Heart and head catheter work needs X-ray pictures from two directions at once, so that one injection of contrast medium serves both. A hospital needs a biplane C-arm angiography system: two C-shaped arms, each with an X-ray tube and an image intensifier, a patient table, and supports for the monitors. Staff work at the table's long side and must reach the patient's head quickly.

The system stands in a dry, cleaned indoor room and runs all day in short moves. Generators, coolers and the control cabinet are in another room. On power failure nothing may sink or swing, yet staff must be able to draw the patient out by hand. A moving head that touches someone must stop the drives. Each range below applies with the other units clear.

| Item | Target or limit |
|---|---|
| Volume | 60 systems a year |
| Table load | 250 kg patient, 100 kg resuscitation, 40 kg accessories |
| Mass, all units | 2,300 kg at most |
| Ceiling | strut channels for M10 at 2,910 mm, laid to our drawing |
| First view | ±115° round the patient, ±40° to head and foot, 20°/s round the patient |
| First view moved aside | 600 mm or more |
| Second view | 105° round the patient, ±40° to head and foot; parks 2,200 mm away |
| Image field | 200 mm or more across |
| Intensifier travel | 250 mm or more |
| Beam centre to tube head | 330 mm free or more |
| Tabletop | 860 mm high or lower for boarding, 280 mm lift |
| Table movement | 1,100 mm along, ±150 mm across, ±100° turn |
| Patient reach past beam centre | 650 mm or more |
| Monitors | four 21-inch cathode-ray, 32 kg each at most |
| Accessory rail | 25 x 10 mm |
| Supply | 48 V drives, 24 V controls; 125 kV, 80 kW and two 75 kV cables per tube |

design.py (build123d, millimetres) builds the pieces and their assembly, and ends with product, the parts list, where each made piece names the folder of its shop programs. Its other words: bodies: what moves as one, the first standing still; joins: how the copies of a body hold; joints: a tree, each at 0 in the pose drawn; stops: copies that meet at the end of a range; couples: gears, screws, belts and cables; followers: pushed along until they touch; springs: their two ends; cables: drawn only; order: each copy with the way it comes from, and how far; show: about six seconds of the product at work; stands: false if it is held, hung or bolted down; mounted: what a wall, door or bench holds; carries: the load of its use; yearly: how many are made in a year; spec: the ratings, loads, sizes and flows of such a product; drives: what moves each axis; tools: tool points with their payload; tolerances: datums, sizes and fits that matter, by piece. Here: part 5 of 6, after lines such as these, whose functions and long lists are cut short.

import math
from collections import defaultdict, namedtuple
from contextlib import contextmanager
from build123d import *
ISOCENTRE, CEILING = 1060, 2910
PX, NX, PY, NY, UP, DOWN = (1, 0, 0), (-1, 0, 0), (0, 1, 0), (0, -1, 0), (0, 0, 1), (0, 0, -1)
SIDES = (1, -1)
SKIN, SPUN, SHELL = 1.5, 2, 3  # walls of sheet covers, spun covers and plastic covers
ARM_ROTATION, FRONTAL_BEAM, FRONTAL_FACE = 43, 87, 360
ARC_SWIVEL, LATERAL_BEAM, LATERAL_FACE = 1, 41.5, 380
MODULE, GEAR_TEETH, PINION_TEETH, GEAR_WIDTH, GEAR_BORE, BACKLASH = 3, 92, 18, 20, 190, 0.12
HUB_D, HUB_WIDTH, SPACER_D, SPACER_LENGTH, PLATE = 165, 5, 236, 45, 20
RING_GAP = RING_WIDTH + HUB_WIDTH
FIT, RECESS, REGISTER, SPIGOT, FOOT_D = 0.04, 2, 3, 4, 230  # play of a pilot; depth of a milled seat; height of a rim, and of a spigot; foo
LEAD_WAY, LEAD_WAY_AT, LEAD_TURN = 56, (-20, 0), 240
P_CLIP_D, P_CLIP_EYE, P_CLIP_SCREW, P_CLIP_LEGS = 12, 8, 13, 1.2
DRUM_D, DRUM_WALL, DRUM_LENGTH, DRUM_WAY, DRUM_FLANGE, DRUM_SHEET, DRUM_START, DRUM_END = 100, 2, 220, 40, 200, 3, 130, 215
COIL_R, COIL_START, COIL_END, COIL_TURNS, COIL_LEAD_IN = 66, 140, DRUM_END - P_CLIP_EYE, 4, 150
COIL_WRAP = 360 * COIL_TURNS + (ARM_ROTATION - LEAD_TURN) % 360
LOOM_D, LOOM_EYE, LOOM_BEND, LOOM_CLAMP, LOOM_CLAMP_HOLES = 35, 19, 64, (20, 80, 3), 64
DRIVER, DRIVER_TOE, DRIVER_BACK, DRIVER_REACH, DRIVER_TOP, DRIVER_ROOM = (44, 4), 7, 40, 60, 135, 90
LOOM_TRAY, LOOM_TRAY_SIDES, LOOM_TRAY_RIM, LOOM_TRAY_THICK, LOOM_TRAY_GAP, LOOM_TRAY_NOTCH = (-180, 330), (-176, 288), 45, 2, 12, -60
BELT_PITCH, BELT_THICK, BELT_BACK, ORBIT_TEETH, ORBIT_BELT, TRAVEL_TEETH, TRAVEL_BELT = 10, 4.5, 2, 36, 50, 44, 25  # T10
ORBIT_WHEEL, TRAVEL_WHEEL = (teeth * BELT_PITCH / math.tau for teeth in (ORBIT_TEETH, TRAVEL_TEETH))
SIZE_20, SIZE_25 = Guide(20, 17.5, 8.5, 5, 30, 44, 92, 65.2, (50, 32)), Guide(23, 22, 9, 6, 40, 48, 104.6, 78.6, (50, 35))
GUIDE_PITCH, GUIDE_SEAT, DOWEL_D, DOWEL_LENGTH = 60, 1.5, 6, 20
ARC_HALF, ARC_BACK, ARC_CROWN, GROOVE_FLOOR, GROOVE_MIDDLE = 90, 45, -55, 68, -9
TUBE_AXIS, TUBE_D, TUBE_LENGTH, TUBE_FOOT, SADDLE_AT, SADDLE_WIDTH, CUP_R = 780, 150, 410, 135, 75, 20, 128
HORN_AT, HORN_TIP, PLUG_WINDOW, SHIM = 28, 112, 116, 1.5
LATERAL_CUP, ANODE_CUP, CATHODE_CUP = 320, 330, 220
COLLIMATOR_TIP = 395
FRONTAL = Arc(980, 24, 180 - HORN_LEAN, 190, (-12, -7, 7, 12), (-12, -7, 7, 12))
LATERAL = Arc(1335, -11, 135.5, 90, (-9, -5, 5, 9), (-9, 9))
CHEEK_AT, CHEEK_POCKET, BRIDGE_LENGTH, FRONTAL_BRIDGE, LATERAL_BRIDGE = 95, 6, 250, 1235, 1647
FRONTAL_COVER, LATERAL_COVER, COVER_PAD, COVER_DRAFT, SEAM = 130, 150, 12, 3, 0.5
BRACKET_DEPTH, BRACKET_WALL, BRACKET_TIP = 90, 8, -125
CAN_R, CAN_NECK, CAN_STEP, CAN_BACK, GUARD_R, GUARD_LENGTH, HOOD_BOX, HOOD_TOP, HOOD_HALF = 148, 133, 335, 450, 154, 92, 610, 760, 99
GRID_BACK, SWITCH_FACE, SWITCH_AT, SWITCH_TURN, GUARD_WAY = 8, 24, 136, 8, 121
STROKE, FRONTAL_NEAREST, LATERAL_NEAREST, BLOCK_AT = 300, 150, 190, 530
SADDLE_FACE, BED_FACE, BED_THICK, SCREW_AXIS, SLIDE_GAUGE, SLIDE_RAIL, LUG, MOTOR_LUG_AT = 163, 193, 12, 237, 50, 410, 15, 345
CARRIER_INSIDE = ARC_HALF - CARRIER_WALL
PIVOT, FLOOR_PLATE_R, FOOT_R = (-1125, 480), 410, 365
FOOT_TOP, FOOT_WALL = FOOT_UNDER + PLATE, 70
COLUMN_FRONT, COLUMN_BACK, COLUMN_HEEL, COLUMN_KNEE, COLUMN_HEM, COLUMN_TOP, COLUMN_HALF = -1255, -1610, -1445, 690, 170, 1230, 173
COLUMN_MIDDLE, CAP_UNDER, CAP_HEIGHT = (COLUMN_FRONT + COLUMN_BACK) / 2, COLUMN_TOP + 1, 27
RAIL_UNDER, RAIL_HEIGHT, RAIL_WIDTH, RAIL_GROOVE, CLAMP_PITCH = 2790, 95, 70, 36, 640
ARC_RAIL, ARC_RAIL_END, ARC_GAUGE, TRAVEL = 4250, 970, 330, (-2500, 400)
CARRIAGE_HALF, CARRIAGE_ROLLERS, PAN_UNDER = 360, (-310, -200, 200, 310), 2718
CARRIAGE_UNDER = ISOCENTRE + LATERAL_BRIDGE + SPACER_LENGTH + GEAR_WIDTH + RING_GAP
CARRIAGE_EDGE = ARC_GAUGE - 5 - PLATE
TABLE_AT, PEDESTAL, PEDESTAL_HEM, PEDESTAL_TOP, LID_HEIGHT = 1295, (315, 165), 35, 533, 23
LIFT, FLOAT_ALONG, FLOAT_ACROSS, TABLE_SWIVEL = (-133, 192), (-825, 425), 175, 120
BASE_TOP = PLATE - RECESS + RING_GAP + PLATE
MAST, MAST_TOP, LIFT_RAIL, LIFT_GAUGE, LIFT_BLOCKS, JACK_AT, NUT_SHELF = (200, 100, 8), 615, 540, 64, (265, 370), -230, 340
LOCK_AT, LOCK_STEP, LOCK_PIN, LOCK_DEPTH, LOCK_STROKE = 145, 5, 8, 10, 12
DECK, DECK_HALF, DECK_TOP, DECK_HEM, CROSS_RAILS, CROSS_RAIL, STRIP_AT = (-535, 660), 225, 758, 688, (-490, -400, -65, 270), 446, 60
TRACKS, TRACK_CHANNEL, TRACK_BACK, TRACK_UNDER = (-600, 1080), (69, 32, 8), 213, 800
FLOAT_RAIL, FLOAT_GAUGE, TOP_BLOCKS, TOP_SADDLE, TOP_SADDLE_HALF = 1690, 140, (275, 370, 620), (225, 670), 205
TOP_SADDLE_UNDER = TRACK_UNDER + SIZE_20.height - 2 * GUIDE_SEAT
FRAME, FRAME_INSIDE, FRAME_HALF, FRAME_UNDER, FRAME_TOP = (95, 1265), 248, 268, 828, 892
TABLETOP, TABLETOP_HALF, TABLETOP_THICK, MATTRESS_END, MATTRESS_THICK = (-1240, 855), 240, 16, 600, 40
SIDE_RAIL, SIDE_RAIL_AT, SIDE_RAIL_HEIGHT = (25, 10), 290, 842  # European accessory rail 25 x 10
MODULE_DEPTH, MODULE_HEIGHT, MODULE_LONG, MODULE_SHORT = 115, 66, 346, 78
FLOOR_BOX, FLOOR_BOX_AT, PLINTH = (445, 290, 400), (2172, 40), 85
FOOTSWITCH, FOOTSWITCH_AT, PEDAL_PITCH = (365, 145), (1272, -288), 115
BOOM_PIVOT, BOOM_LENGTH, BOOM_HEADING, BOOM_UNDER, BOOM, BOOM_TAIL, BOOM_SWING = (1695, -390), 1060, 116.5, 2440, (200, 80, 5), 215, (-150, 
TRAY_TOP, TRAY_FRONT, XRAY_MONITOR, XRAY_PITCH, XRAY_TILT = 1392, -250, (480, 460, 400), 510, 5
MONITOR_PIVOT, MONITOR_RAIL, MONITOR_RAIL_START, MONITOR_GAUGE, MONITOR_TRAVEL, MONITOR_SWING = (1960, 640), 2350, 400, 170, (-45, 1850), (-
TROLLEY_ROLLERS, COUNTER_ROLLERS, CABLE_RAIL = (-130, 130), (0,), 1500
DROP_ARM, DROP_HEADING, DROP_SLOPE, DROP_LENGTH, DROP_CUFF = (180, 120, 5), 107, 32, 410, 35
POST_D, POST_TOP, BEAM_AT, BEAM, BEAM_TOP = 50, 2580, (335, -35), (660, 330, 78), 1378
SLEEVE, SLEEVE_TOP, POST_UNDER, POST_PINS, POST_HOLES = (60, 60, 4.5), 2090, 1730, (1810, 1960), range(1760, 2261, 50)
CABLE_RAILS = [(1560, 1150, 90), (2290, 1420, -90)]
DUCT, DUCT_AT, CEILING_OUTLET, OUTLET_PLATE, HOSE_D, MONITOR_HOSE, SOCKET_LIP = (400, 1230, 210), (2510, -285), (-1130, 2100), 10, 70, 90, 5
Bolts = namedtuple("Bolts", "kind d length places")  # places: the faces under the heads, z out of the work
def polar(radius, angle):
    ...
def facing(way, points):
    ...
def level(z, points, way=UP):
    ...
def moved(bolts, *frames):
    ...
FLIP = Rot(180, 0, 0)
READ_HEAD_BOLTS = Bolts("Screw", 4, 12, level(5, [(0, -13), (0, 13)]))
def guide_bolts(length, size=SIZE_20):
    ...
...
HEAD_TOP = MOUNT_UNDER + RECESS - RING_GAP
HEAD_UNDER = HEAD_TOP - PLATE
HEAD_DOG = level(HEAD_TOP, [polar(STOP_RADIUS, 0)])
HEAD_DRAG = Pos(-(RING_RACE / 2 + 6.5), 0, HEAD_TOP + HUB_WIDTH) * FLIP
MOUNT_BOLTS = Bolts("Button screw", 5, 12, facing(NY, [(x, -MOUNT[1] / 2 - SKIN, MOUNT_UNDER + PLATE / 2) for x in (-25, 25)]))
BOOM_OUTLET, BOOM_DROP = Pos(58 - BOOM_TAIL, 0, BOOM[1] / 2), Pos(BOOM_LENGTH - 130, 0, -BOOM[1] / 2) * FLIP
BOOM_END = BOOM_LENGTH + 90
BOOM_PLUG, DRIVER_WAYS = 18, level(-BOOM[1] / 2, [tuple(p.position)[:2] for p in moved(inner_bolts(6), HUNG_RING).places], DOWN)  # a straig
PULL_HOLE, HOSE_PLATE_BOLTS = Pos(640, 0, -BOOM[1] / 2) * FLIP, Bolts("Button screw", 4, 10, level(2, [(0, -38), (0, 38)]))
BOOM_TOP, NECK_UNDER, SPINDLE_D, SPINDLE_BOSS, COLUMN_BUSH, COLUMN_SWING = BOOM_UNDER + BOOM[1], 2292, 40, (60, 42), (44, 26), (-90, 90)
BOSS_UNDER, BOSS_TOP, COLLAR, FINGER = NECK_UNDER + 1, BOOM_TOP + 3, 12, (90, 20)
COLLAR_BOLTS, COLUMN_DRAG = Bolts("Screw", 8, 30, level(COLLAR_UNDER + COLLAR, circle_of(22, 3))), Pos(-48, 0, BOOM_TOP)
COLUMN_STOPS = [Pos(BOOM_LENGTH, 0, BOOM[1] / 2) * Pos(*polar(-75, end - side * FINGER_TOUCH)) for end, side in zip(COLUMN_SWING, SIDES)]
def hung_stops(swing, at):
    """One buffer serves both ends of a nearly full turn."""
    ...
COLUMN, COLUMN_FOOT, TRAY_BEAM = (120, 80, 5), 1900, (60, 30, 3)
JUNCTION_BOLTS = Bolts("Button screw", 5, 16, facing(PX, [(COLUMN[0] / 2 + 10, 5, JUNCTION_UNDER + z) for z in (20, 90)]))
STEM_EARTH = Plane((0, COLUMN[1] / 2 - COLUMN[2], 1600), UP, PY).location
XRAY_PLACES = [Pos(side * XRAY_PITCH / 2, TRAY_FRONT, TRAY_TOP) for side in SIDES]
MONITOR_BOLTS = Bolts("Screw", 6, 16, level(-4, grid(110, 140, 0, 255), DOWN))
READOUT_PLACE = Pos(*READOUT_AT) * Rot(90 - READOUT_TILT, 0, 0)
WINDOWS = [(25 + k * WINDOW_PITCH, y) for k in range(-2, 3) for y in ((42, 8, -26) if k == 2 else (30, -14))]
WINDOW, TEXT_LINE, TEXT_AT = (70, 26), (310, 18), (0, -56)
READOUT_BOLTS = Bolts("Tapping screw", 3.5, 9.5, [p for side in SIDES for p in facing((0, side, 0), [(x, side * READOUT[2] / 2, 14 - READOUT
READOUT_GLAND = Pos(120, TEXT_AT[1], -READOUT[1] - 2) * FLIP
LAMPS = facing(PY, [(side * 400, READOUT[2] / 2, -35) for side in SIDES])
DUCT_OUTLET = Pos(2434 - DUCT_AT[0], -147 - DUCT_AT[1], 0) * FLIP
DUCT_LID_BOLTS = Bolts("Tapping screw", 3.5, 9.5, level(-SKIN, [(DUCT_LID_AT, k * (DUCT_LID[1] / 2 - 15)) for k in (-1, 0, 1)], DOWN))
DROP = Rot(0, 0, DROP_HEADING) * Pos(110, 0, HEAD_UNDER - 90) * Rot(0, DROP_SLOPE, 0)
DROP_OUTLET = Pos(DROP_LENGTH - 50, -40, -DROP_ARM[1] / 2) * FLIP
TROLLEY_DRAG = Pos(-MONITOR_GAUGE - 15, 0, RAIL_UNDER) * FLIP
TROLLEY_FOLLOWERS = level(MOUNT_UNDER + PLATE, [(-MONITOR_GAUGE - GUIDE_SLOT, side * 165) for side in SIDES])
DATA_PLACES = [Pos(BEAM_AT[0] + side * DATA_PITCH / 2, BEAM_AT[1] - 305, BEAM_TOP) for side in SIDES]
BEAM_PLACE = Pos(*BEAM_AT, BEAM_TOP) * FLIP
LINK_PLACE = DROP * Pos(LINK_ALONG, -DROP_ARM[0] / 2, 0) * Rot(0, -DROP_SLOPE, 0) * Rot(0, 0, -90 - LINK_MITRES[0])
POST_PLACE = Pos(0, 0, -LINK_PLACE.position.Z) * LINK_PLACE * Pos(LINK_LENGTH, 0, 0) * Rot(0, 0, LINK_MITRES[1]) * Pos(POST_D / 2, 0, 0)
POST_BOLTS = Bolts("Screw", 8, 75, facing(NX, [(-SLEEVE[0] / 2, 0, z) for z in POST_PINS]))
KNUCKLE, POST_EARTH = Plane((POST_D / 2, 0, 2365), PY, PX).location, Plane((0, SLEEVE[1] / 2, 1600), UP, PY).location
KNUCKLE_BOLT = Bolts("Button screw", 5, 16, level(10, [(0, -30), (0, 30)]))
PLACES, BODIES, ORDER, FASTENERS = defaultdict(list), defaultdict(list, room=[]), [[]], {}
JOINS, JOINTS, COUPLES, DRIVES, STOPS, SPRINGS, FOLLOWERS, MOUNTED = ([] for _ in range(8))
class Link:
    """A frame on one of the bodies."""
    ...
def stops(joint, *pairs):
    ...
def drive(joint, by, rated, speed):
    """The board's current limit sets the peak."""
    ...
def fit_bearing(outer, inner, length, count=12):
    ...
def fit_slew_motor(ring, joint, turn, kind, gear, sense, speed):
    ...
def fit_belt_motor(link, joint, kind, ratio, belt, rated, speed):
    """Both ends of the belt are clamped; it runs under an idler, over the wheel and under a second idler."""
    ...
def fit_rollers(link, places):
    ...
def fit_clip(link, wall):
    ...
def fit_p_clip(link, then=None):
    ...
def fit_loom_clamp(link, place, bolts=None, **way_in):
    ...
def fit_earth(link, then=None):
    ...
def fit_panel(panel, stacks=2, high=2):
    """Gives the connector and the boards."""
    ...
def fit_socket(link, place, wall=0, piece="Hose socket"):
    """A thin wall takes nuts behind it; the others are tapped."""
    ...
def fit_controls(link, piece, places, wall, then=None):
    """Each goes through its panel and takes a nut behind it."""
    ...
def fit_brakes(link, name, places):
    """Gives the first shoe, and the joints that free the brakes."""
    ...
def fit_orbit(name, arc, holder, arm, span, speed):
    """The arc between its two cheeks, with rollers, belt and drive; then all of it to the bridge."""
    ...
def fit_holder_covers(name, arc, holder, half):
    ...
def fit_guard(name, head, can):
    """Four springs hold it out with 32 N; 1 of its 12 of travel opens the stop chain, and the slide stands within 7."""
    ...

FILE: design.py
def fit_intensifier(name, carrier, nearest, face):
    """Slide, intensifier and camera; carrier is the frame with x along the beam and y toward the carrier."""
    joint = name + " slide"
    bed, saddle = carrier.at(Pos(nearest + BLOCK_AT, 0, 0)), carrier.at(Pos(face + BLOCK_AT, 0, 0), name + " intensifier")
    screw, head = bed.at(body=joint + " screw"), saddle.at(ON_SADDLE.inverse())
    with bed.aside(joint, NY, 130):
        plate = bed.put("Slide bed")
        bed.put("Slide rail", UP, 40, slide_guides(STROKE / 2))
        bed.screw(moved(guide_bolts(SLIDE_RAIL), *slide_guides(STROKE / 2)))
        saddle.put("Guide block", PX, 260, slide_guides(0))
        bed.put("Motor lug", PY)
        bed.screw(MOTOR_LUG_BOLTS)
        head.put("Intensifier saddle", NY)
        saddle.screw(moved(block_bolts(8), *slide_guides(0)))
        lug = saddle.put("Nut lug", PY)
        saddle.screw(NUT_LUG_BOLTS)
        by = bed.put("Slide motor", PY) + screw.put("Slide screw", together=True)
        nut = saddle.put("Slide nut", together=True)
        bed.screw(SLIDE_MOTOR_BOLTS)
        saddle.screw(NUT_BOLTS)
    bed.screw(*map(bed_bolts, SIDES))
    with head.aside(name + " can", NY, 200):
        can = head.at(Pos(0, 0, CAN_BACK - SPUN) * FLIP).put("Intensifier can")
        head.put("Intensifier tube", DOWN, 420)
        head.screw(CAN_BOLTS)
        fit_guard(name, head, can)
    head.put("Camera", NY, 200)
    head.screw(CAMERA_BOLTS)
    with head.aside(name + " hood", UP, 300):
        wall = head.put("Hood wall")
        side = head.put("Hood side", PX, weld=wall)
        head.at(Pos(0, 0, HOOD_TOP - SPUN) * FLIP).put("Hood dome", DOWN, weld=head.put("Hood top", weld=wall + side))
        head.put("Sheet grommet", UP, 10, facing(PX, [HOOD_PORT]), snap=side)
        fit_controls(head, "Slide key", SLIDE_KEYS, SHELL)
    head.screw(HOOD_BOLTS)
    stops(bed.at(Pos(face - nearest, BED_FACE, 0)).joint(joint, "slide", saddle.body, PX, (nearest - face, nearest + STROKE - face)), lug + plate, lug + plate)
    bed.at(Pos(MOTOR_LUG_AT + 30, SCREW_AXIS, 0)).joint(screw.body, "hinge", screw.body, PX)
    COUPLES.append({"follows": screw.body, "drive": joint, "ratio": -360 / 5, "between": [by[1], *nut], "unit": True})
    drive(joint, by, 1300, 90)
    return bed, head

def fit_tube(name, tube, horns, grip, cups):
    foot = tube.at(Rot(0, 0, horns))
    both = [Pos(0, 0, side * SADDLE_AT) for side in SIDES]
    foot.put("Saddle shim", NX, 20, both)
    with foot.aside(name + " tube", NX, 80):
        saddles = foot.put("Tube saddle", UP, 40, both[:1])
        foot.at(both[0]).put("Dowel", UP, 20, TUBE_DOWEL, press=saddles)
        housing = tube.put(name.title() + " tube", (*polar(-1, horns), 0), 140, clamp=saddles)
        foot.put("Tube saddle", PX, 140, both[1:], clamp=housing)
        foot.put("Tube cap", NX, 140, both, clamp=housing)
        foot.screw(moved(CAP_BOLTS, *both))
        for side, (cup, length) in zip(SIDES, cups):
            tube.at(Pos(0, 0, side * length) * Rot(90 + side * 90, 0, 0)).put(cup, DOWN, 240)
        foot.screw(moved(CUP_BOLTS, *both))
    foot.screw(foot_bolts(grip))
    port = tube.at(COLLIMATOR)
    port.put("Collimator")
    port.put("Port washer", UP, 260, PORT_BOLTS.places)
    port.screw(PORT_BOLTS, reach=250)
    port.put("Contact pad", glue=port.at(Pos(0, 0, COLLIMATOR_TIP - SPUN) * FLIP).put("Collimator cover", DOWN, 260))
    port.screw(COLLIMATOR_BOLTS)


HALF_TURN = [Location(), Rot(0, 0, 180)]
ALONE = {"ceiling travel": TRAVEL[0], "float along": FLOAT_ALONG[1]}  # an arm has its whole range only with the other arm and the tabletop out of its way
room = Link("room", Location())

# Floor stand
stand = room.at(body="stand")
frontal_holder = room.at(Pos(0, 0, ISOCENTRE) * Rot(90 + ARM_ROTATION, 0, 0), "frontal holder")
frontal_c = frontal_holder.at(Rot(0, 0, FRONTAL_BEAM), "frontal C")
MOUNTED += room.put("Stand floor plate")
stand_gear = room.at(STAND_RING * Pos(0, 0, -GEAR_WIDTH)).put("Ring gear")
fit_bearing(room.at(STAND_RING), stand.at(STAND_RING), 55)
with stand.aside("column", UP, 100):
    foot = stand.put("Stand foot")
    stand.at(Pos(*PIVOT)).put("Base skirt", DOWN, weld=foot)
    stand.put("Column shoe", DOWN, weld=foot)
    web = stand.put("Column plate", weld=foot)
    far_side = stand.put("Column cable side", PY, weld=foot + web)
    near_side = stand.put("Column side", NY, weld=foot + web)
    stand.at(Pos(*tuple(COLUMN_OUTLET.position)[:2], COLUMN_TOP)).put("Hose boss", weld=stand.put("Column shelf", weld=far_side + near_side))
    stand.put("Foot rib", PY, weld=foot + far_side)
stand.at(STAND_RING).screw(inner_bolts())
room.at(STAND_RING).joint("stand swivel", "hinge", "stand", UP, (0, 35), after=ALONE)
fit_slew_motor(stand.at(STAND_RING), "stand swivel", 75, "Swivel", stand_gear, 1, 8)
stand.put("Foot lid")
stand.screw(FOOT_LID_BOLTS)
stand_connector, stand_boards = fit_panel(stand.at(COLUMN_PANEL))
stand.put("Column near cover", PX, 370)
stand.put("Column far cover", PY)
with stand.aside("frontal arm", PX, 150):
    bridge = frontal_holder.at(bridge_place(FRONTAL))
    bridge.put("Holder bridge")
    fit_orbit("frontal", FRONTAL, frontal_holder, frontal_c, (45 - FRONTAL_BEAM, 145 - FRONTAL_BEAM), 18)
    bridge.at(Pos(0, 0, -COLUMN_FRONT - FRONTAL_BRIDGE)).put("Gear guard", glue=bridge.put("Swivel spacer"))
    rotation_gear = bridge.at(Pos(0, 0, SPACER_LENGTH)).put("Ring gear")
    fit_bearing(bridge.at(BRIDGE_RING), stand.at(ROTATION_RING), 100)
    fit_holder_covers("frontal", FRONTAL, frontal_holder, FRONTAL_COVER)
stand.at(ROTATION_RING).screw(inner_bolts())
stand.at(ROTATION_RING).joint("arm rotation", "hinge", "frontal holder", UP, (ARM_ROTATION - 130, ARM_ROTATION + 130), after=ALONE)
fit_slew_motor(stand.at(ROTATION_RING), "arm rotation", 0, "Rotation", rotation_gear, -1, 25)
fit_loom_clamp(stand, COLUMN_CLAMP, reach=45, then=(-300, 0, 0))
fit_p_clip(stand.at(COLUMN_CLIP))
drum = bridge.at(LEAD_SEAT)
with drum.aside("cable drum", UP, 400):
    drum_tube = drum.at(Pos(0, 0, DRIVER[1] - RECESS)).put("Drum tube", weld=drum.put("Drum foot"))
    drum.at(Pos(0, 0, DRUM_START)).put("Drum flange", UP, 120, weld=drum_tube)
    drum.at(Pos(0, 0, DRUM_END)).put("Drum end", weld=drum_tube)
    fit_p_clip(drum.at(Pos(0, 0, DRUM_END) * DRUM_CLIP), then=(60, 0, 0))
drum.screw(LEAD_BOLTS, reach=DRUM_LENGTH)
stand.put("Column back", NX)
stand.screw(COLUMN_BOLTS, COLUMN_BACK_BOLTS)
stand.standoffs(4, CAP_UNDER + CAP_HEIGHT - SHELL - COLUMN_TOP, level(COLUMN_TOP, CAP_POINTS))
stand.at(Pos(0, 0, CAP_UNDER)).put("Column cap")
fit_socket(stand, COLUMN_OUTLET)
stand.screw(Bolts("Button screw", 4, 10, level(CAP_UNDER + CAP_HEIGHT, CAP_POINTS)))
c_top, c_foot = frontal_c.at(arc_end(FRONTAL, FRONTAL.start)), frontal_c.at(arc_end(FRONTAL, FRONTAL.end))
with c_top.aside("frontal carrier", UP, 60):
    flange = c_top.put("Carrier flange")
    cheeks = frontal_c.put("Frontal carrier side", weld=flange) + frontal_c.put("Frontal carrier hose side", DOWN, weld=flange)
    frontal_c.put("Frontal carrier nose", (-0.6, 0.8, 0), weld=cheeks)
    frontal_c.put("Frontal carrier tail", (0.6, 0.8, 0), weld=cheeks)
c_top.screw(end_bolts())
fit_socket(frontal_c, FRONTAL_INLET)
frontal_c.put("Carrier grommet", UP, 15, level(-ARC_HALF, [FRONTAL_LOOP], DOWN), snap=cheeks[1:])
frontal_bed, frontal_head = fit_intensifier("frontal", frontal_c, FRONTAL_NEAREST, FRONTAL_FACE)
c_foot.put("Tube plate")
c_foot.screw(end_bolts(PLATE))
fit_tube("frontal", frontal_c.at(FRONTAL_TUBE), FRONTAL_HORNS, PLATE, [("Anode cup", ANODE_CUP), ("Cathode cup", CATHODE_CUP)])
c_foot.put("Tube duct", (-0.3, 0, -1), 60)
c_foot.screw(DUCT_BOLTS)


def hang_rail(link, piece, length):
    with link.aside(f"{piece.lower()} {len(PLACES[piece]) + 1}", DOWN, 40):
        rail = link.put(piece)
        MOUNTED.extend(link.put("Ceiling block", UP, 30, ceiling_blocks(length)))
        link.screw(moved(CEILING_BLOCK_BOLTS, *ceiling_blocks(length)))
    return rail


def close_rail(link, length):
    for side in SIDES:
        link.at(Pos(side * (length / 2 + 2.5) - 2.5, 0, 0)).put("Rail cap", (side, 0, 0), 20)
        link.screw(rail_cap_bolts(length, side))


# Ceiling stand
carriage = room.at(body="carriage")
lateral_holder = room.at(Pos(0, 0, ISOCENTRE) * Rot(0, 0, ARC_SWIVEL) * Plane.YZ.location, "lateral holder")
lateral_arc = lateral_holder.at(Rot(0, 0, LATERAL_BEAM), "lateral arc")
far_rail, near_rail = (room.at(Pos(RAIL_MIDDLE, 0, RAIL_UNDER) * turn * Pos(0, ARC_GAUGE, 0)) for turn in HALF_TURN)
hang_rail(far_rail, "Arc rail", ARC_RAIL)
hang_rail(near_rail, "Arc rail", ARC_RAIL)
with carriage.aside("ceiling stand", PX, 1500):
    bridge = lateral_holder.at(bridge_place(LATERAL))
    bridge.put("Holder bridge")
    fit_orbit("lateral", LATERAL, lateral_holder, lateral_arc, (-30 - LATERAL_BEAM, 90 - LATERAL_BEAM), 10)
    bridge.put("Swivel spacer")
    swivel_gear = bridge.at(Pos(0, 0, SPACER_LENGTH)).put("Ring gear")
    fit_bearing(bridge.at(BRIDGE_RING), carriage.at(SWIVEL_RING), 100)
    with carriage.aside("carriage", UP, 60):
        bars = [turn * Pos(0, CARRIAGE_EDGE, 0) for turn in HALF_TURN]
        plate = carriage.put("Carriage plate")
        carriage.put("Guide arm", DOWN, 30, GUIDE_ARMS, weld=plate + carriage.put("Carriage bar", PY, 30, bars, weld=plate)[1:])
        rollers = fit_rollers(carriage, [bar * p for bar in bars for p in bar_rollers(CARRIAGE_ROLLERS)])
        carriage.put("Cam follower", UP, 20, [arm * FOLLOWER for arm in GUIDE_ARMS])
        fit_belt_motor(carriage.at(TRAVEL_MOTOR), "ceiling travel", "Travel", math.degrees(1 / TRAVEL_WHEEL), "Travel belt-1", 510, 150)
        carriage.put("Travel idler", UP, 60, TRAVEL_IDLERS)
        carriage_connector, carriage_boards = fit_panel(carriage.at(CARRIAGE_PANEL))
    carriage.at(SWIVEL_RING).screw(inner_bolts())
    fit_slew_motor(carriage.at(SWIVEL_RING), "arc swivel", 60, "Swivel", swivel_gear, -1, 10)
    driver = bridge.at(LEAD_SEAT)
    driver.put("Loom driver", UP, DRIVER_TOP + 10)
    driver.screw(LEAD_BOLTS, reach=DRIVER_TOP)
    carriage.standoffs(4, LOOM_TRAY_GAP, LOOM_TRAY_POSTS.places)
    carriage.put("Loom tray")
    carriage.screw(LOOM_TRAY_BOLTS)
    fit_loom_clamp(carriage, TRAY_CLAMP, TRAY_CLAMP_BOLTS)
    fit_loom_clamp(driver, DRIVER_CLAMP)
    fit_holder_covers("lateral", LATERAL, lateral_holder, LATERAL_COVER)
    carriage.put("Carriage pan", PX, 400)
    with carriage.aside("hose pan", NX, 400):
        carriage.put("Switch flag", NX, 20, weld=carriage.at(HALF_TURN[1]).put("Carriage hose pan"))
        fit_socket(carriage.at(HALF_TURN[1]), PAN_OUTLET, SKIN)
    carriage.screw(moved(PAN_BOLTS, *HALF_TURN))
travel_belt = near_rail.put("Travel belt", in_place="threaded")
carriage.at(TRAVEL_MOTOR * Pos(0, 0, RAIL_UNDER + BELT_HEIGHT - CARRIAGE_UNDER)).put("Travel belt loop", together=True)
near_rail.put("Travel belt clamp", UP, 20, TRAVEL_CLAMPS, clamp=travel_belt)
near_rail.at(SWITCH_BOX).put("Position switch")
near_rail.screw(moved(clamp_bolts(TRAVEL_BELT), *TRAVEL_CLAMPS), moved(SWITCH_BOLTS, SWITCH_BOX))
buffers = far_rail.put("Buffer", UP, 40, rail_buffers(ARC_STOPS))
for rail in (far_rail, near_rail):
    close_rail(rail, ARC_RAIL)
stops(room.at(Pos(0, 0, RAIL_UNDER + RAIL_GROOVE)).joint("ceiling travel", "slide", "carriage", PX, TRAVEL), (rollers[0], buffers[0]), (rollers[3], buffers[1]))
carriage.at(SWIVEL_RING).joint("arc swivel", "hinge", "lateral holder", UP, (-45 - ARC_SWIVEL, 55 - ARC_SWIVEL), after=ALONE)
far_cover = lateral_holder.at(Rot(0, 180, 0))
lateral_carrier, arc_foot = lateral_arc.at(FLIP), lateral_arc.at(arc_end(LATERAL, LATERAL.end))
with lateral_carrier.at(LATERAL_FLANGE).aside("lateral carrier", UP, 20):
    flange = lateral_carrier.at(LATERAL_FLANGE).put("Carrier flange")
    cheeks = lateral_carrier.put("Lateral carrier side", weld=flange) + lateral_carrier.put("Lateral carrier hose side", DOWN, weld=flange)
    lateral_carrier.put("Lateral carrier nose", (-0.6, 0.8, 0), weld=cheeks)
    lateral_carrier.put("Lateral carrier tail", (0.6, -0.8, 0), weld=cheeks)
    fit_socket(lateral_carrier, LATERAL_INLET, 4)
    lateral_carrier.put("Carrier grommet", UP, 15, level(-ARC_HALF, [LATERAL_LOOP], DOWN), snap=cheeks[1:])
    lateral_bed, lateral_head = fit_intensifier("lateral", lateral_carrier, LATERAL_NEAREST, LATERAL_FACE)
lateral_carrier.screw(moved(end_bolts(), LATERAL_FLANGE), reach=200)
lateral_carrier.put("Lateral carrier hatch", PY)
lateral_carrier.screw(HATCH_BOLTS)
with arc_foot.aside("tube bracket", UP, 60):
    lateral_arc.put("Tube bracket", NY, weld=arc_foot.put("Bracket flange"))
    fit_controls(lateral_arc, "Pilot lamp", [BRACKET_LAMP], BRACKET_WALL)
    for place in BRACKET_CLIPS:
        fit_clip(lateral_arc.at(place), BRACKET_WALL)
arc_foot.screw(end_bolts())
fit_tube("lateral", lateral_arc.at(LATERAL_TUBE), LATERAL_HORNS, BRACKET_WALL, [("Lateral tube cup", LATERAL_CUP)] * 2)
lateral_arc.put("Bracket cover", (-1, -1, 0), 120)
lateral_arc.screw(BRACKET_BOLTS)

# Table
floor = room.at(Pos(TABLE_AT, 0, 0))
pedestal, lift, cross, top = (floor.at(body=body) for body in ("pedestal", "lift", "cross slide", "top"))
floor_plate = floor.put("Table floor plate")
MOUNTED += floor_plate
fit_bearing(floor.at(TABLE_RING), pedestal.at(TABLE_RING), 35)
buffers = floor.put("Buffer", UP, 20, TABLE_STOPS)
with pedestal.aside("pedestal", UP, 60):
    base = pedestal.put("Pedestal base")
    pedestal.put("Mast", weld=base)
    pedestal.put("Board stand", weld=base)
    pedestal.put("Lid post", UP, 30, [Pos(*p) for p in LID_POINTS], weld=base)
    dogs = pedestal.put("Buffer", UP, 20, TABLE_DOGS)
pedestal.at(TABLE_RING).screw(inner_bolts(), reach=MAST_TOP - BASE_TOP)
fit_p_clip(pedestal.at(MAST_CLIP), then=(0, MAST_CLIP.position.Z - MAST_TOP - 20, 0))
lock = pedestal.at(SWIVEL_LOCK)
lock_case, lock_pin = lock.put("Swivel lock", UP, 70), lock.at(body="lock pin").put("Lock pin", together=True)
lock.screw(LOCK_BOLTS)
pedestal.at(SWIVEL_SENSOR).put("Swivel sensor")
stops(lock.joint("swivel lock", "slide", "lock pin", UP, (0, LOCK_STROKE)), lock_pin + lock_case, lock_pin + lock_case)
PARKED = {"frontal slide": FRONTAL_NEAREST + STROKE - FRONTAL_FACE, "lateral slide": LATERAL_NEAREST + STROKE - LATERAL_FACE}
stops(floor.at(TABLE_RING).joint("table swivel", "hinge", "pedestal", UP, (-TABLE_SWIVEL, TABLE_SWIVEL), holds_by=lock_pin + floor_plate, after={"swivel lock": LOCK_STROKE, "float along": FLOAT_ALONG[1]}), *zip(dogs, buffers))
pedestal.put("Lift rail", UP, 20, LIFT_RAILS)
pedestal.screw(moved(guide_bolts(LIFT_RAIL, SIZE_25), *LIFT_RAILS))
for z in LIFT_BLOCKS:
    lift.put("Lift block", PX, MAST_TOP + 60 - z, lift_guides(z))
jack = pedestal.at(JACK).put("Lift jack") + floor.at(JACK, "lift screw").put("Lift screw", together=True)
nut = lift.put("Lift nut", together=True)
pedestal.at(JACK).screw(BACK_BOLTS)
low_buffer = pedestal.at(LOW_BUFFER).put("Buffer", UP, 20)
table_connector, table_boards = fit_panel(pedestal.at(TABLE_PANEL), 1, 1)
high_buffer = pedestal.at(HIGH_BUFFER).put("Buffer", UP, 20)
lift.put("Lift side", PY, 10, then=(0, 0, 420))
lift.screw(lift_block_bolts(1))
for place, piece, way, travel in zip(LIFT_WEBS, ("Nut shelf", "Lift stop"), (UP, NY), (420, 200)):
    with lift.aside(piece.lower(), way, travel):
        lift.at(place).put("Lift web", weld=lift.put(piece))
lift.put("Lift near side", NY, 10, then=(0, 0, 560))
for side in SIDES:
    lift.screw(moved(web_bolts(side), *LIFT_WEBS))
lift.screw(lift_block_bolts(-1))
for side in SIDES:  # once the frame runs freely on its rails, sides and webs are reamed together
    for k, place in enumerate(LIFT_WEBS):
        lift.at(place).put("Dowel", UP, DOWEL_LENGTH + 1, web_dowels(side), press=[f"Lift web-{k + 1}"])
lift.screw(JACK_NUT_BOLTS, reach=DECK_TOP - NUT_SHELF)
pedestal.at(Pos(0, 0, LID_UNDER)).put("Pedestal lid", UP, 240)
pedestal.screw(Bolts("Button screw", 4, 12, level(LID_UNDER + LID_HEIGHT, LID_POINTS)))
with lift.aside("deck", UP, 80):
    deck = lift.put("Lift deck")
    lift.put("Deck rib", DOWN, 70, DECK_RIBS, weld=deck)
    strip = lift.put("Brake strip", weld=deck)
    lift.at(Pos(*DECK_WAY, DECK_TOP)).put("Deck grommet", UP, 15, snap=deck)
    lift.at(Pos(CROSS_READER.position.X, 0, DECK_TOP) * Rot(0, 0, 90)).put("Cross scale", glue=deck)
    fit_clip(lift.at(DECK_CLIP), 8)
lift.screw(moved(DECK_BOLTS, *LIFT_WEBS))
stops(pedestal.at(Pos(0, 0, NUT_SHELF)).joint("table lift", "slide", "lift", UP, LIFT), ["Lift near side-1", *low_buffer], ["Lift stop-1", *high_buffer])
pedestal.at(JACK).joint("lift screw", "hinge", "lift screw", UP)
COUPLES.append({"follows": "lift screw", "drive": "table lift", "ratio": -360 / 5, "between": [jack[1], *nut], "unit": True})
drive("table lift", jack, 8000, 40)
lift.put("Cross rail", UP, 20, CROSS_GUIDES)
lift.screw(moved(guide_bolts(CROSS_RAIL), *CROSS_GUIDES))
cross.put("Guide block", PX, 300, CROSS_GUIDES)
buffers = lift.put("Buffer", UP, 20, CROSS_STOPS)
with cross.aside("cross slide", UP, 60):
    both_tracks = [Pos(sum(TRACKS) / 2, 0, 0) * turn * Pos(-sum(TRACKS) / 2, 0, 0) for turn in HALF_TURN]
    tracks = cross.put("Float track", UP, 30, both_tracks, weld=cross.put("Cross plate"))
    dogs = cross.put("Buffer", UP, 20, CROSS_DOG)
    shoe, CROSS_FREE = fit_brakes(cross, "cross", CROSS_BRAKES)
    cross.at(CROSS_READER).put("Read head")
    cross.at(CROSS_READER).screw(READ_HEAD_BOLTS)
    fit_clip(cross.at(CROSS_CLIP), 12)
cross.screw(moved(block_bolts(12), *CROSS_GUIDES))
stops(lift.at(CROSS_GUIDES[2]).joint("float across", "slide", "cross slide", PX, (-FLOAT_ACROSS, FLOAT_ACROSS), holds_by=shoe + strip, after={**CROSS_FREE, "float along": FLOAT_ALONG[1]}), *zip(dogs, buffers))
cross.put("Float rail", UP, 80, FLOAT_RAILS)
cross.screw(moved(guide_bolts(FLOAT_RAIL), *FLOAT_RAILS))
for x in TOP_BLOCKS:
    top.put("Guide block", PX, TRACKS[1] + 70 - x, float_guides(x))
buffers = cross.put("Buffer", UP, 30, FLOAT_BUFFERS)
cross.at(Pos(FLOAT_READER.position.X + sum(FLOAT_ALONG) / 2, FLOAT_READER.position.Y, TRACK_UNDER)).put("Float scale", glue=["Cross plate-1"])
OTHER_SIDE = Pos(0, 0, 2 * SIDE_RAIL_HEIGHT) * FLIP
with top.aside("top frame", UP, 100):
    plate = top.put("Frame plate")
    bars = top.put("Frame bar", DOWN, 30, [Location(), Pos(0, -FRAME_INSIDE - FRAME_HALF, 0)], weld=plate)
    ties = top.put("Frame end", DOWN, 90, [Pos(x - FRAME[1], 0, 0) for x in FRAME_TIES], weld=plate + bars)
    top.put("Top saddle", DOWN, weld=top.put("Saddle web", DOWN, 60, [Pos(0, side * (TOP_SADDLE_HALF - 8), 0) for side in SIDES], weld=plate + ties[:1]))
    dog = top.at(FLOAT_DOG).put("Buffer", UP, 20)
    shoe, FLOAT_FREE = fit_brakes(top, "float", FLOAT_BRAKES)
    top.at(FLOAT_READER).put("Read head")
    top.at(FLOAT_READER).screw(READ_HEAD_BOLTS)
    top_earth = fit_earth(top.at(TOP_EARTH))
    top.put("Foot handle")
    top.screw(HANDLE_BOLTS)
top.screw(TOP_BLOCK_BOLTS, reach=10)
with top.aside("tabletop", UP, 60):
    tabletop = top.put("Tabletop")
    with top.aside("head hoop", DOWN, 20):
        top.at(HOOP).put("Head hoop", DOWN, 20, weld=top.at(HOOP).put("Hoop plate"))
    top.screw(moved(HOOP_BOLTS, HOOP))
top.screw(TABLETOP_BOLTS, reach=15)
stops(cross.at(Pos(TOP_BLOCKS[0], 0, TOP_SADDLE_UNDER)).joint("float along", "slide", "top", PX, FLOAT_ALONG, holds_by=shoe + tracks[:1], after={**FLOAT_FREE, **PARKED, "table lift": -40}), *zip(dog * 2, buffers))
on_top = top.at(Pos(0, 0, FRAME_TOP + TABLETOP_THICK))
on_top.put("Foot sheet", glue=tabletop)
on_top.at(Pos(-1020, 0, MATTRESS_THICK)).put("Pillow", UP, 20, rests=on_top.put("Mattress", rests=tabletop))
for side in (top, top.at(OTHER_SIDE)):
    side.put("Rail spacer", UP, 20, facing(PY, [(x, FRAME_HALF, SIDE_RAIL_HEIGHT) for x in SIDE_RAIL_POSTS]))
    side.put("Accessory rail", PY)
    side.screw(SIDE_RAIL_BOLTS)
top.put("Rail spacer", UP, 20, [p * Pos(0, 0, -RAIL_SPACER - SIDE_RAIL[1]) for p in END_RAIL_BOLTS.places])
top.put("End rail", PX)
top.screw(END_RAIL_BOLTS)

# Controls
MODULES = [("Table module", 232, MODULE_SHORT, {"Mushroom grip": [Pos(0, -55, MODULE_TOP)], "Stop button": [stop_place(0)]}),
           ("Stand module", 520, MODULE_LONG, {"Joystick": level(MODULE_TOP, STAND_STICKS), "Small joystick": level(MODULE_TOP, SMALL_STICKS), "Stop button": [stop_place(STAND_STOP)]}),
           ("Collimator module", 942, MODULE_LONG, {"Joystick": level(MODULE_TOP, [COLLIMATOR_STICK])})]
for piece, x, length, controls in MODULES:
    module = top.at(Pos(x, -SIDE_RAIL_AT, SIDE_RAIL_HEIGHT))
    with module.aside(piece.lower(), PX, FRAME[1] + 200 - x):
        shell = module.put(piece)
        module.put("Rail clamp", PY)
        module.screw(MODULE_BACK_BOLTS)
        for control, places in controls.items():
            fit_controls(module, control, places, 4)
        if piece == "Collimator module":
            module.at(Pos(*KEYPAD_AT, MODULE_TOP)).put("Keypad", glue=shell)
        with module.aside(piece.lower() + " lid", DOWN, 30):
            module.put("Long module lid" if length == MODULE_LONG else "Short module lid")
            fit_controls(module, "Cable gland", [MODULE_GLAND], SKIN)
        module.screw(module_bolts(length))
    module.at(THUMB_SCREW).put("Thumb screw", UP, 20)
spare_clamp = top.at(Pos(1185, -SIDE_RAIL_AT, SIDE_RAIL_HEIGHT))
spare_clamp.put("Rail clamp", PX, 130)
spare_clamp.at(THUMB_SCREW).put("Thumb screw", UP, 20)

arm_board = top.at(Pos(FRAME[0] + 15, SIDE_RAIL_AT, SIDE_RAIL_HEIGHT) * HALF_TURN[1])
with arm_board.aside("arm board", PX, 100):
    arm_board.put("Rail clamp")
    arm_board.put("Arm board", NY)
    arm_board.screw(RAIL_CLAMP_BOLTS)
arm_board.at(THUMB_SCREW).put("Thumb screw", UP, 20)
with lift.aside("cable box", DOWN, 60):
    box = lift.put("Cable box")
    lift.at(SWIVEL_GRIP).put("Swivel grip")
    lift.at(SWIVEL_GRIP).screw(GRIP_BOLT)
    fit_socket(lift, CABLE_BOX_OUTLET, 3)
    lift.at(CABLE_BOX_INLET).put("Sheet grommet", UP, 10, snap=box)
lift.screw(CABLE_BOX_BOLTS)
with pedestal.aside("pedestal cover", NY, 200):
    pedestal.put("Pedestal near cover")
    pedestal.put("Connector panel", PX)
    fit_controls(pedestal, "Accessory socket", PEDESTAL_SOCKETS, 2 * SKIN)
    fit_socket(pedestal, PEDESTAL_OUTLET, 2 * SKIN)
pedestal.at(HALF_TURN[1]).put("Pedestal far cover", NY, 200)
pedestal.screw(moved(PEDESTAL_BOLTS, *HALF_TURN))
floor_box = room.at(Pos(*FLOOR_BOX_AT))
with floor_box.aside("floor box", PX, 200):
    plinth = floor_box.put("Box plinth")
    shell = floor_box.put("Box shell", UP, 100, weld=plinth)
    floor_box.put("Box lid", weld=shell + floor_box.put("Box partition", UP, 420, weld=plinth + shell))
MOUNTED += plinth
floor_box.at(KNOCK_OUT).put("Box plug", snap=shell)
floor_box.put("Gas outlet", UP, 60, GAS_OUTLETS)
floor_box.put("Power outlet", UP, 60, POWER_OUTLETS)
fit_controls(floor_box, "Footswitch socket", [BOX_INLET], SKIN, then=(100, 300, 0))
box_earth = fit_earth(floor_box.at(BOX_EARTH), then=(0, 300, 250))
box_earth.at(Pos(0, 0, -SKIN) * FLIP).put("Nut", UP, 10)
floor_box.put("Box back", PY)
floor_box.screw(moved(OUTLET_BOLTS, *GAS_OUTLETS, *POWER_OUTLETS), BOX_BACK_BOLTS)
footswitch = room.at(Pos(*FOOTSWITCH_AT), "footswitch")
room.at(footswitch.frame).joint("footswitch", "slide", "footswitch", NY, (0, 600), loose=True)
with footswitch.aside("footswitch", NY, 200):
    footswitch.put("Footswitch hoop", PY, weld=footswitch.put("Footswitch tray"))
    fit_controls(footswitch, "Cable gland", [FOOTSWITCH_GLAND], 4)
    footswitch.put("Pedal", UP, 60, PEDALS)
    footswitch.screw(moved(PEDAL_BOLTS, *PEDALS))

# X-ray monitors and readout on their boom
mount = room.at(Pos(*BOOM_PIVOT))
boom = mount.at(Rot(0, 0, BOOM_HEADING), "boom")
boom_end = boom.at(Pos(BOOM_LENGTH, 0, 0) * Rot(0, 0, -BOOM_HEADING))
shelf = boom_end.at(body="monitor column")
AWAY = {"monitor travel": MONITOR_TRAVEL[1]}
readout, spindle = shelf.at(READOUT_PLACE), shelf.at(Rot(0, 0, BOOM_HEADING))
with mount.aside("boom mount", DOWN, 40):
    MOUNTED += mount.put("Mount leg", UP, 30, HALF_TURN, weld=mount.put("Mount plate"))
ring = fit_bearing(mount.at(HUNG_RING), boom.at(HUNG_RING), 35, 6)
buffers = mount.put("Buffer", UP, 20, hung_stops(BOOM_SWING, BOOM_HEADING))
with boom.aside("boom", DOWN, 40):
    tube = boom.at(Pos(0, 0, BOOM_UNDER + BOOM[1] / 2))
    beam = tube.put("Boom", DOWN, weld=boom.put("Boom post", DOWN, weld=boom.put("Swivel head")))
    tube.put("Boom cap", PX, 20, [Pos(BOOM_END, 0, 0), Pos(-BOOM_TAIL, 0, 0) * HALF_TURN[1]], weld=beam)
    boss = boom_end.put("Spindle boss", UP, 240, weld=beam)
    boom_end.put("Column neck", DOWN, 160, weld=beam)
    boom_end.put("Column bush", UP, 30, [Pos(0, 0, BOSS_TOP), Pos(0, 0, BOSS_UNDER) * FLIP], press=boss)
    dog = boom.put("Buffer", UP, 20, HEAD_DOG)
boom.at(HUNG_RING).screw(inner_bolts(6), reach=HEAD_UNDER - BOOM_UNDER)
tube.put("Boom plug", UP, 12, DRIVER_WAYS, snap=beam)
tube.at(PULL_HOLE).put("Hose plate")
tube.at(PULL_HOLE).screw(HOSE_PLATE_BOLTS)
with shelf.aside("monitor column", DOWN, 250):
    column = shelf.put("Monitor column")
    spindle.put("Column spindle", weld=shelf.put("Column head", weld=column))
    pan = shelf.put("Monitor tray", DOWN, weld=shelf.put("Stem foot", DOWN, weld=shelf.put("Tray stem", DOWN, 100, weld=column)))
    shelf.at(Pos(0, 0, TRAY_TOP - 4 - TRAY_BEAM[1] / 2)).put("Tray beam", DOWN, weld=pan)
    shelf.put("Tray rail", DOWN, weld=pan)
    readout.put("Readout back", weld=shelf.put("Readout arm", NY, 60, [Pos(side * 45, 0, 0) for side in SIDES], weld=column))
collar = spindle.put("Spindle collar")
spindle.screw(COLLAR_BOLTS)
drag = spindle.at(COLUMN_DRAG).put("Drag screw", UP, 28)
stops(boom_end.at(Pos(0, 0, BOSS_TOP)).joint("column swivel", "hinge", shelf.body, UP, COLUMN_SWING, holds_by=drag + beam, after=AWAY), *zip(collar * 2, tube.put("Buffer", UP, 20, COLUMN_STOPS)))
shelf.put("Junction box", PX)
shelf.screw(JUNCTION_BOLTS, reach=80)
stops(mount.at(Pos(0, 0, HEAD_TOP)).joint("boom swivel", "hinge", "boom", UP, BOOM_SWING, holds_by=boom.at(HEAD_DRAG).put("Drag screw", UP, 28) + ring, after=AWAY), *zip(dog * 2, buffers))
mount.put("Mount cover", NY, 200, HALF_TURN)
mount.screw(moved(MOUNT_BOLTS, *HALF_TURN))
fit_socket(tube, BOOM_OUTLET, piece="Monitor hose socket")
tube.at(BOOM_DROP).put("Boom grommet", UP, 12, snap=beam)
boom_earth = fit_earth(shelf.at(STEM_EARTH))
fit_controls(readout, "Cable gland", [READOUT_GLAND], 2)
with readout.aside("readout", UP, 60):
    front = readout.at(FLIP).put("Readout front")
    readout.put("Number display", DOWN, 100, [Pos(*p) for p in WINDOWS], glue=front)
    readout.at(Pos(*TEXT_AT)).put("Text display", DOWN, 100, glue=front)
    fit_controls(readout, "Radiation lamp", LAMPS, SKIN, then=(0, 0, -100))
readout.screw(READOUT_BOLTS)
for place in XRAY_PLACES:
    for piece in ("Xray monitor", "Xray bezel", "Xray screen"):
        shelf.at(place).put(piece, NY, 520, together=piece != "Xray monitor")
    shelf.at(place).screw(MONITOR_BOLTS)
duct, outlet = room.at(Pos(*DUCT_AT, CEILING - DUCT[2])), room.at(Pos(*CEILING_OUTLET, CEILING - OUTLET_PLATE) * FLIP)
with duct.aside("ceiling duct", DOWN, 60):
    MOUNTED += duct.put("Ceiling duct")
    fit_socket(duct, DUCT_OUTLET, SKIN, "Monitor hose socket")
duct.put("Duct lid", DOWN)
duct.screw(DUCT_LID_BOLTS)
MOUNTED += outlet.put("Ceiling outlet")
fit_socket(outlet, Location())

# Data monitors on their trolley
trolley = room.at(Pos(*MONITOR_PIVOT), "trolley")
hanger = trolley.at(body="hanger")
rails = [room.at(Pos(MONITOR_PIVOT[0], MONITOR_MIDDLE, RAIL_UNDER) * Rot(0, 0, 90) * turn * Pos(0, MONITOR_GAUGE, 0)) for turn in HALF_TURN]
for rail in rails:
    hang_rail(rail, "Monitor rail", MONITOR_RAIL)
for x, y, turn in CABLE_RAILS:
    hang_rail(room.at(Pos(x, y, RAIL_UNDER) * Rot(0, 0, turn)), "Cable rail", CABLE_RAIL)
with trolley.aside("trolley", PY, MONITOR_RAIL):
    bars = [Rot(0, 0, 90) * turn * Pos(0, MONITOR_GAUGE - 5 - PLATE, 0) for turn in HALF_TURN]
    trolley.put("Trolley bar", UP, 30, bars, weld=trolley.put("Trolley plate"))
    rollers = fit_rollers(trolley, [bar * p for bar in bars for p in bar_rollers(TROLLEY_ROLLERS, COUNTER_ROLLERS)])
    trolley.put("Cam follower", UP, 20, TROLLEY_FOLLOWERS)
buffers = rails[0].put("Buffer", UP, 40, rail_buffers(MONITOR_STOPS))
drag = trolley.at(TROLLEY_DRAG).put("Drag screw", UP, 28)
stops(room.at(Pos(*MONITOR_PIVOT, RAIL_UNDER + RAIL_GROOVE)).joint("monitor travel", "slide", "trolley", PY, MONITOR_TRAVEL, holds_by=[*drag, "Monitor rail-1"]), *zip(rollers, buffers))
for rail in rails:
    close_rail(rail, MONITOR_RAIL)
head = hanger.at(Rot(0, 0, DROP_HEADING))
ring = fit_bearing(trolley.at(HUNG_RING), head.at(HUNG_RING), 35, 6)
buffers = trolley.put("Buffer", UP, 20, hung_stops(MONITOR_SWING, DROP_HEADING))
with hanger.aside("hanger", DOWN, 40):
    cheeks = head.put("Yoke cheek", DOWN, 30, [Location(), Pos(0, -DROP_ARM[0] - 8, 0)], weld=head.put("Swivel head"))
    head.put("Yoke back", NX, weld=cheeks)
    arm = hanger.at(DROP).put("Drop arm", PX, 250, weld=cheeks)
    hanger.at(DROP * Pos(DROP_LENGTH, 0, 0)).put("Drop arm cap", PX, weld=arm)
    post = hanger.at(POST_PLACE)
    post.put("Monitor post", PX, weld=hanger.at(LINK_PLACE).put("Cross link", PX, weld=arm))
    dog = head.put("Buffer", UP, 20, HEAD_DOG)
head.at(HUNG_RING).screw(inner_bolts(6), reach=220)
with hanger.aside("monitor beam", DOWN, SLEEVE_TOP - POST_UNDER + 1):
    pan = hanger.at(BEAM_PLACE).put("Monitor beam", weld=post.put("Post sleeve"))
    hanger.put("Beam rib", DOWN, 80, [Pos(POST_PLACE.position.X + side * 26, BEAM_AT[1]) for side in SIDES], weld=pan)
    hanger.put("Grab rail", DOWN, weld=pan)
post.screw(POST_BOLTS)
post.put("Lock nut", UP, 20, [p * Pos(0, 0, -SLEEVE[0]) * FLIP for p in POST_BOLTS.places])
stops(trolley.at(Pos(0, 0, HEAD_TOP)).joint("monitor swivel", "hinge", "hanger", UP, MONITOR_SWING, holds_by=head.at(HEAD_DRAG).put("Drag screw", UP, 28) + ring, after=AWAY), *zip(dog * 2, buffers * 2))
hanger.at(DROP * DROP_OUTLET).put("Drop grommet", UP, 12, snap=arm)
hanger_earth = fit_earth(hanger.at(POST_PLACE * POST_EARTH))
hanger.at(POST_PLACE * KNUCKLE).put("Knuckle cover")
hanger.at(POST_PLACE * KNUCKLE).screw(KNUCKLE_BOLT)
for place in DATA_PLACES:
    hanger.at(place).put("Data monitor", NY, 520)
    hanger.at(place).put("Data screen", together=True)
    hanger.at(place).screw(MONITOR_BOLTS)


# ---------------------------------------------------------------- cables

CABLES = []
HOSE, DULL_HOSE, POWER, SIGNAL, HIGH_VOLTAGE = "#e6e4d8 plastic", "#77714f plastic", "black rubber", "#b9b9b4 plastic", "#d8cfae plastic"


def line(link, *points):
    return [(link.body, Vector(link.point(*p))) for p in points]


def through(link, place, *heights):
    """Points on the axis of an opening."""
    return line(link.at(place), *[(0, 0, z) for z in heights])


def cable(d, finish, stations):
    CABLES.append({"d": d, "finish": finish, "through": [[body, list(p), list(way)] for body, p, way in stations]})


def eased(route, radius):
    """Straight runs between the route's corners, joined by bends."""
    ways = [b - a for (_, a), (_, b) in zip(route, route[1:])]
    needs = [0, *[radius * math.tan(math.radians(a.get_angle(b)) / 2) + 1 for a, b in zip(ways, ways[1:])], 0]
    room = [min(1, (way.length - 0.5) / (a + b or 1)) for way, a, b in zip(ways, needs, needs[1:])]
    bends = [(body, p + ways[k + j].normalized() * ((2 * j - 1) * needs[k + 1] * min(room[k:k + 2])), ways[k + j].normalized()) for k, (body, p) in enumerate(route[1:-1]) for j in (0, 1)]
    return [(*route[0], ways[0].normalized()), *bends, (*route[-1], ways[-1].normalized())]


def wire(d, route, finish=POWER):
    cable(d, finish, eased(route, 3.4 * d))


def hose(d, route, finish=HOSE):
    """A free curve through the route's points."""
    ways = [(b - a) / (b - a).length ** 2 for (_, a), (_, b) in zip(route, route[1:])]
    cable(d, finish, [(*point, (a + b).normalized()) for point, a, b in zip(route, ways[:1] + ways, ways + ways[-1:])])


XRAY_LEADS = [(16, HIGH_VOLTAGE, 1), (16, HIGH_VOLTAGE, -1), (10, SIGNAL, 0)]  # anode, cathode, and the multicore for stator, thermal switch, collimator and earth
COOLANT, COOLANT_SIDES, EARTH = "#3d5a80 rubber", (4.2, -4.2), "#8fae2b plastic"  # oil hoses, flow and return
ORBIT_LEAD, SLIDE_LEAD = (3.9, -13.3), (-3.7, -12.7)  # where these motors' leads lie in the X-ray bundle


def beside(stations, spot, across=None):
    """The stations of the lead that lies at a spot of a bundle's section."""
    frames = [Plane(stations[0][1], x_dir=across, z_dir=stations[0][2])]
    for _, p, way in stations[1:]:
        last = frames[-1]
        frames.append(Plane(p, last.x_dir - (last.z_dir + way) * (last.x_dir.dot(way) / (1 + last.z_dir.dot(way))), way))
    return [(body, frame.from_local_coords(spot), way) for (body, _, way), frame in zip(stations, frames)]


def loom(stations):
    """The three X-ray leads and the two oil hoses, as one bundle."""
    for d, finish, spot in [(d, finish, (8.1 * side, -2 if side else 8.5)) for d, finish, side in XRAY_LEADS] + [(8, COOLANT, (9.3 * side, 10.2)) for side in SIDES]:
        cable(d, finish, beside(stations, spot))


def joining(d, before, stations, after=(), finish=POWER):
    """A lead that comes by a route of its own, runs with a bundle, and may leave it again."""
    (body, first, way_in), (last_body, last, way_out), bend = stations[0], stations[-1], 3.6 * d
    leaving = eased([(last_body, last), (last_body, last + way_out * (5 * d)), *after], bend)[1:] if after else []
    cable(d, finish, eased([*before, (body, first - way_in * (5 * d)), (body, first)], bend)[:-1] + stations + leaving)


def heading(link, point, angle, rise=0):
    return link.body, Vector(link.point(*point)), Vector(link.way((*polar(1, angle), rise))).normalized()


def coil(fixed, turning):
    """Stations round the drum, from the fixed end to the drum's clip."""
    count, rise = round(COIL_WRAP / 45), COIL_END - COIL_START
    angles, slope = [COIL_WRAP * (1 - k / count) for k in range(count + 1)], rise / math.radians(COIL_WRAP) / COIL_R
    return [heading(fixed if a > COIL_WRAP / 2 else turning, (*polar(COIL_R, 90 + a), COIL_END - rise * a / COIL_WRAP), a, slope * (a > 0)) for a in angles]


def chamber(link, arc, start, end, z, outward=5):
    """Stations along the inside of an arc."""
    angles = [start + (end - start) * k / 8 for k in range(9)]
    return [(*line(link, (*polar(arc.radius + outward, a), z))[0], Vector(link.way((*polar(1, a + 90), 0)))) for a in angles]


def from_board(board, reach=30):
    x, y, z = BOARD_TERMINAL
    return line(board, (x, y, z), (x + reach, y, z))


def to_motor(motor, reach=30):
    x, y, z = MOTOR_PLUG
    return line(motor, (x + reach, y, z), (x, y, z))


def to_connector(connector, reach=45):
    return line(connector, (0, 18 + reach, 20), (0, 18, 20))


def to_lug(lug):
    x, y, z = LUG_END
    return line(lug, (x + 25, y, z), LUG_END)


def to_slide(bed):
    x, y, z = SLIDE_PLUG
    return line(bed, (x, y + 45, z - 26), (x, y, z - 26), SLIDE_PLUG)


def wire_head(head):
    """From the hood's port to the camera, which feeds the intensifier, to the slide's keys, and round the guard's switches."""
    x, y, z = HOOD_PORT
    wire(10, line(head, HOOD_PORT, (0, y, z), (0, 62, z)), SIGNAL)
    for key in SLIDE_KEYS:
        wire(4, line(head, (x, y + 10, z), (20, y + 10, z)) + through(head, key, -50, -18), SIGNAL)
    down = [(*polar(r, 45), back) for r, back in ((GUARD_WAY, z), (GUARD_WAY, 335), (144, 305), (144, 115), (SWITCH_AT + 2, 98))]
    wire(3, line(head, (x, y - 10, z), (down[0][0], y - 10, z), (*down[0][:2], z - 20), *down[1:], (*polar(SWITCH_AT, 27), 88)) + through(head, GUARD_SWITCHES[0], -50, -30), SIGNAL)
    for k, switch in enumerate(GUARD_SWITCHES):
        between = [(*polar(SWITCH_AT, SWITCH_TURN + 90 * k + a), SWITCH_FACE + 42) for a in range(15, 90, 15)]
        wire(2, through(head, switch, -30, -42) + line(head, *between) + through(head, GUARD_SWITCHES[k - 3], -42, -30), SIGNAL)


for connector, boards in ((stand_connector, stand_boards), (carriage_connector, carriage_boards), (table_connector, table_boards)):
    for k, board in enumerate(boards):
        x, y, z = BOARD_TERMINAL
        wire(6, line(connector, (-8 * k, -18, 20), (-8 * k, -45, 20), (-50 - 7 * k, -95, 20)) + line(board, (-x - 26 - 7 * k, y, z), (-x, y, z)))
        for side in SIDES:  # the encoder's cores leave the motor's lead; the link and the stop chain leave the supply's
            wire(2, line(board, (side * (x + 4), y, z), (side * (x + 16), y, z), (side * (x + 16), -20, z), (side * x, -20, z)), SIGNAL)
    wire(4, line(connector, (10, -18, 20), (10, -70, 20), (75, -70, 12)) + to_lug(connector.at(CONNECTOR.inverse() * PANEL_EARTH)), EARTH)

# Floor stand: up from the floor duct, through the swivel and the foot, into the column
LOW, HIGH = FOOT_TOP + 16, FOOT_TOP + 44
wire(12, line(room.at(Pos(*PIVOT)), (10, 25, 0), (10, 25, 30)) + line(stand, (-1115, 505, LOW), (-1280, 560, LOW), (-1415, 560, LOW), (-1415, 100, LOW)) + to_connector(stand_connector, 120))
column_loom = eased(line(room.at(Pos(*PIVOT)), (0, -10, 0), (0, -10, 30)) + line(stand, (-1125, 470, HIGH), (-1260, 562, HIGH), (-1410, 562, HIGH), (-1410, 70, HIGH), (-1485, 70, 480))
                    + line(stand.at(COLUMN_CLAMP), (-160, 0, LOOM_EYE), (115, 0, LOOM_EYE)) + through(stand, COLUMN_OUTLET, -75, 10), LOOM_BEND)
loom(column_loom)
wire(8, from_board(stand_boards[0]) + line(stand, (-1370, 70, FOOT_TOP + 33)) + to_motor(stand.at(STAND_RING * slew_motor(75)), 50))
wire(8, from_board(stand_boards[2]) + line(stand, (-1368, 66, 595)) + to_motor(stand.at(ROTATION_RING * slew_motor(0)), 40))
joining(7, from_board(stand_boards[1], 45) + line(stand, (-1440, 100, 600)), beside(column_loom, SLIDE_LEAD)[-7:])
ports = level(-FRONTAL_COVER, FRONTAL_PORTS, DOWN)
# Arm rotation: between its two clips the coil only winds and unwinds, from 4.0 to 4.7 turns; inside the drum the leads turn with it, and nothing twists them
COIL_LIFT, COIL_OVER = COIL_START - (SPACER_LENGTH + GEAR_WIDTH + RING_GAP + PLATE), COIL_END + 65
drum_coil = (eased(line(stand.at(COLUMN_CLIP), (0, 10, P_CLIP_EYE), (0, -20, P_CLIP_EYE), (0, -65, COIL_LIFT), (0, -85, COIL_LIFT)), 100) + coil(drum.at(body=stand.body), drum)
             + eased(line(drum, (0, COIL_R, COIL_END), (40, COIL_R, COIL_END), (40, COIL_R, COIL_OVER), (*LEAD_WAY_AT, COIL_OVER), (*LEAD_WAY_AT, -PLATE)), 30)[1:])
joining(8, from_board(stand_boards[3], 75) + line(stand, (-1390, 110, 720)), beside(drum_coil, (-2, 0), NX), through(frontal_holder, ports[0], -80, 0))
hose(PORT_D, through(frontal_holder, ports[0], -SHELL, 10) + line(frontal_holder, (-1040, 60, -240), (-930, -80, -265), (-900, -260, -265), (-980, -460, -245)) + through(frontal_holder, ports[1], 10, -SHELL))
wire(8, through(frontal_holder, ports[1], 0, -68) + to_motor(frontal_holder.at(orbit_motor(FRONTAL))))
hose(HOSE_D, through(stand, COLUMN_OUTLET, 6, 36) + line(stand, (-1385, -130, 1385), (-1350, -300, 1400), (-1300, -385, 1490), (-1230, -350, 1590))
     + line(frontal_c, (70, 1170, -480), (400, 900, -560), (820, 480, -390)) + through(frontal_c, FRONTAL_INLET, 36, 6))
wire(7, through(frontal_c, FRONTAL_INLET * Pos(22, 0, 0), 10, -28) + to_slide(frontal_bed))
wire(10, through(frontal_c, FRONTAL_INLET * Pos(-20, 10, 0), 10, -50) + line(frontal_c, (*FRONTAL_LOOP, 50 - ARC_HALF), (*FRONTAL_LOOP, -ARC_HALF)), SIGNAL)
hose(LOOP_D, line(frontal_c, (*FRONTAL_LOOP, -CARRIER_INSIDE), (*FRONTAL_LOOP, -ARC_HALF - 10), (740, 270, -230), (630, 120, -270))
     + line(frontal_head, (200, -20, 310), (200, 10, 420)) + through(frontal_head, *facing(PX, [HOOD_PORT]), 15, -SHELL))
wire_head(frontal_head)
joining(4, line(stand_connector, (20, -18, 20), (20, -45, 20), (20, -60, 100)) + line(stand, (-1430, -20, 600), (-1428, 60, 780)), beside(drum_coil, (4, 0), NX),
        line(frontal_holder, (*FRONTAL_PORTS[0], 60), (*FRONTAL_PORTS[0], FRONTAL_COVER - 11), (HOLDER_LAMP[0], HOLDER_LAMP[1] + 4, FRONTAL_COVER - 11)), SIGNAL)

for d, finish, side in XRAY_LEADS:
    entry = through(frontal_c, FRONTAL_INLET * Pos(9 * side, 0 if side else -16, 0), 10, 14 * side - ARC_HALF) + line(c_top, (5, -14 * side, 25), (5, -14 * side, -40))
    end = (PLATE_TUBE + 13 * (not side), side * HORN_AT, PLATE + TUBE_FOOT - (HORN_TIP if side else TUBE_D / 2 - 1))
    leaving = line(c_foot, (-10, 14 * side, -170), (15, 14 * side, -52), (-110, 14 * side, -46), (*end[:2], -46), end)
    cable(d, finish, eased(entry, 3.4 * d) + chamber(frontal_c, FRONTAL, FRONTAL.start + 8, FRONTAL.end - 16, -14 * side) + eased(leaving, 3.4 * d))
for z in COOLANT_SIDES:
    entry = through(frontal_c, FRONTAL_INLET * Pos(z - 14, -16, 0), 10, z - ARC_HALF) + line(c_top, (-13, -z, 25), (-13, -z, -40))
    leaving = line(c_foot, (-28, z, -170), (-12, z, -64), (-110, z, -60), (PLATE_TUBE - 16, z, -42), (PLATE_TUBE - 16, z, PLATE + TUBE_FOOT - TUBE_D / 2 + 2))
    cable(8, COOLANT, eased(entry, 27) + chamber(frontal_c, FRONTAL, FRONTAL.start + 8, FRONTAL.end - 16, -z, -13) + eased(leaving, 27))

# Ceiling stand: from the ceiling outlet to the carriage, down through the swivel, and on from the holder to the arc
pan = HALF_TURN[1] * PAN_OUTLET
UNDER_TRAY, ON_TRAY, ON_DRIVER = CARRIAGE_UNDER + PLATE + 5, LOOM_TRAY_TOP + LOOM_EYE, DRIVER_TOP + LOOM_EYE
hose(HOSE_D, through(outlet, Location(), 6, 36) + line(room, (-1120, 2080, 2550), (-1000, 1844, 2180), (-800, 1460, 2090), (-600, 1090, 2190)) + line(carriage, (-640, 650, 2380), (-620, 320, 2640)) + through(carriage, pan, 36, 6))
wire(12, through(carriage, pan * Pos(16, -16, 0), 10, -160) + to_connector(carriage_connector))
# Arc swivel: between its two clamps the seven leads lie untied in a flat loop, which only bends; they turn with the driver, and nothing twists them
swivel_loop = [heading(carriage.at(body=link.body), (x, y, ON_TRAY), angle) for link, x, y, angle in ((carriage, 25, 238, 0), (carriage, 185, 205, -30), (carriage, 272, 72, -90), (driver, 140, -56, -180))]
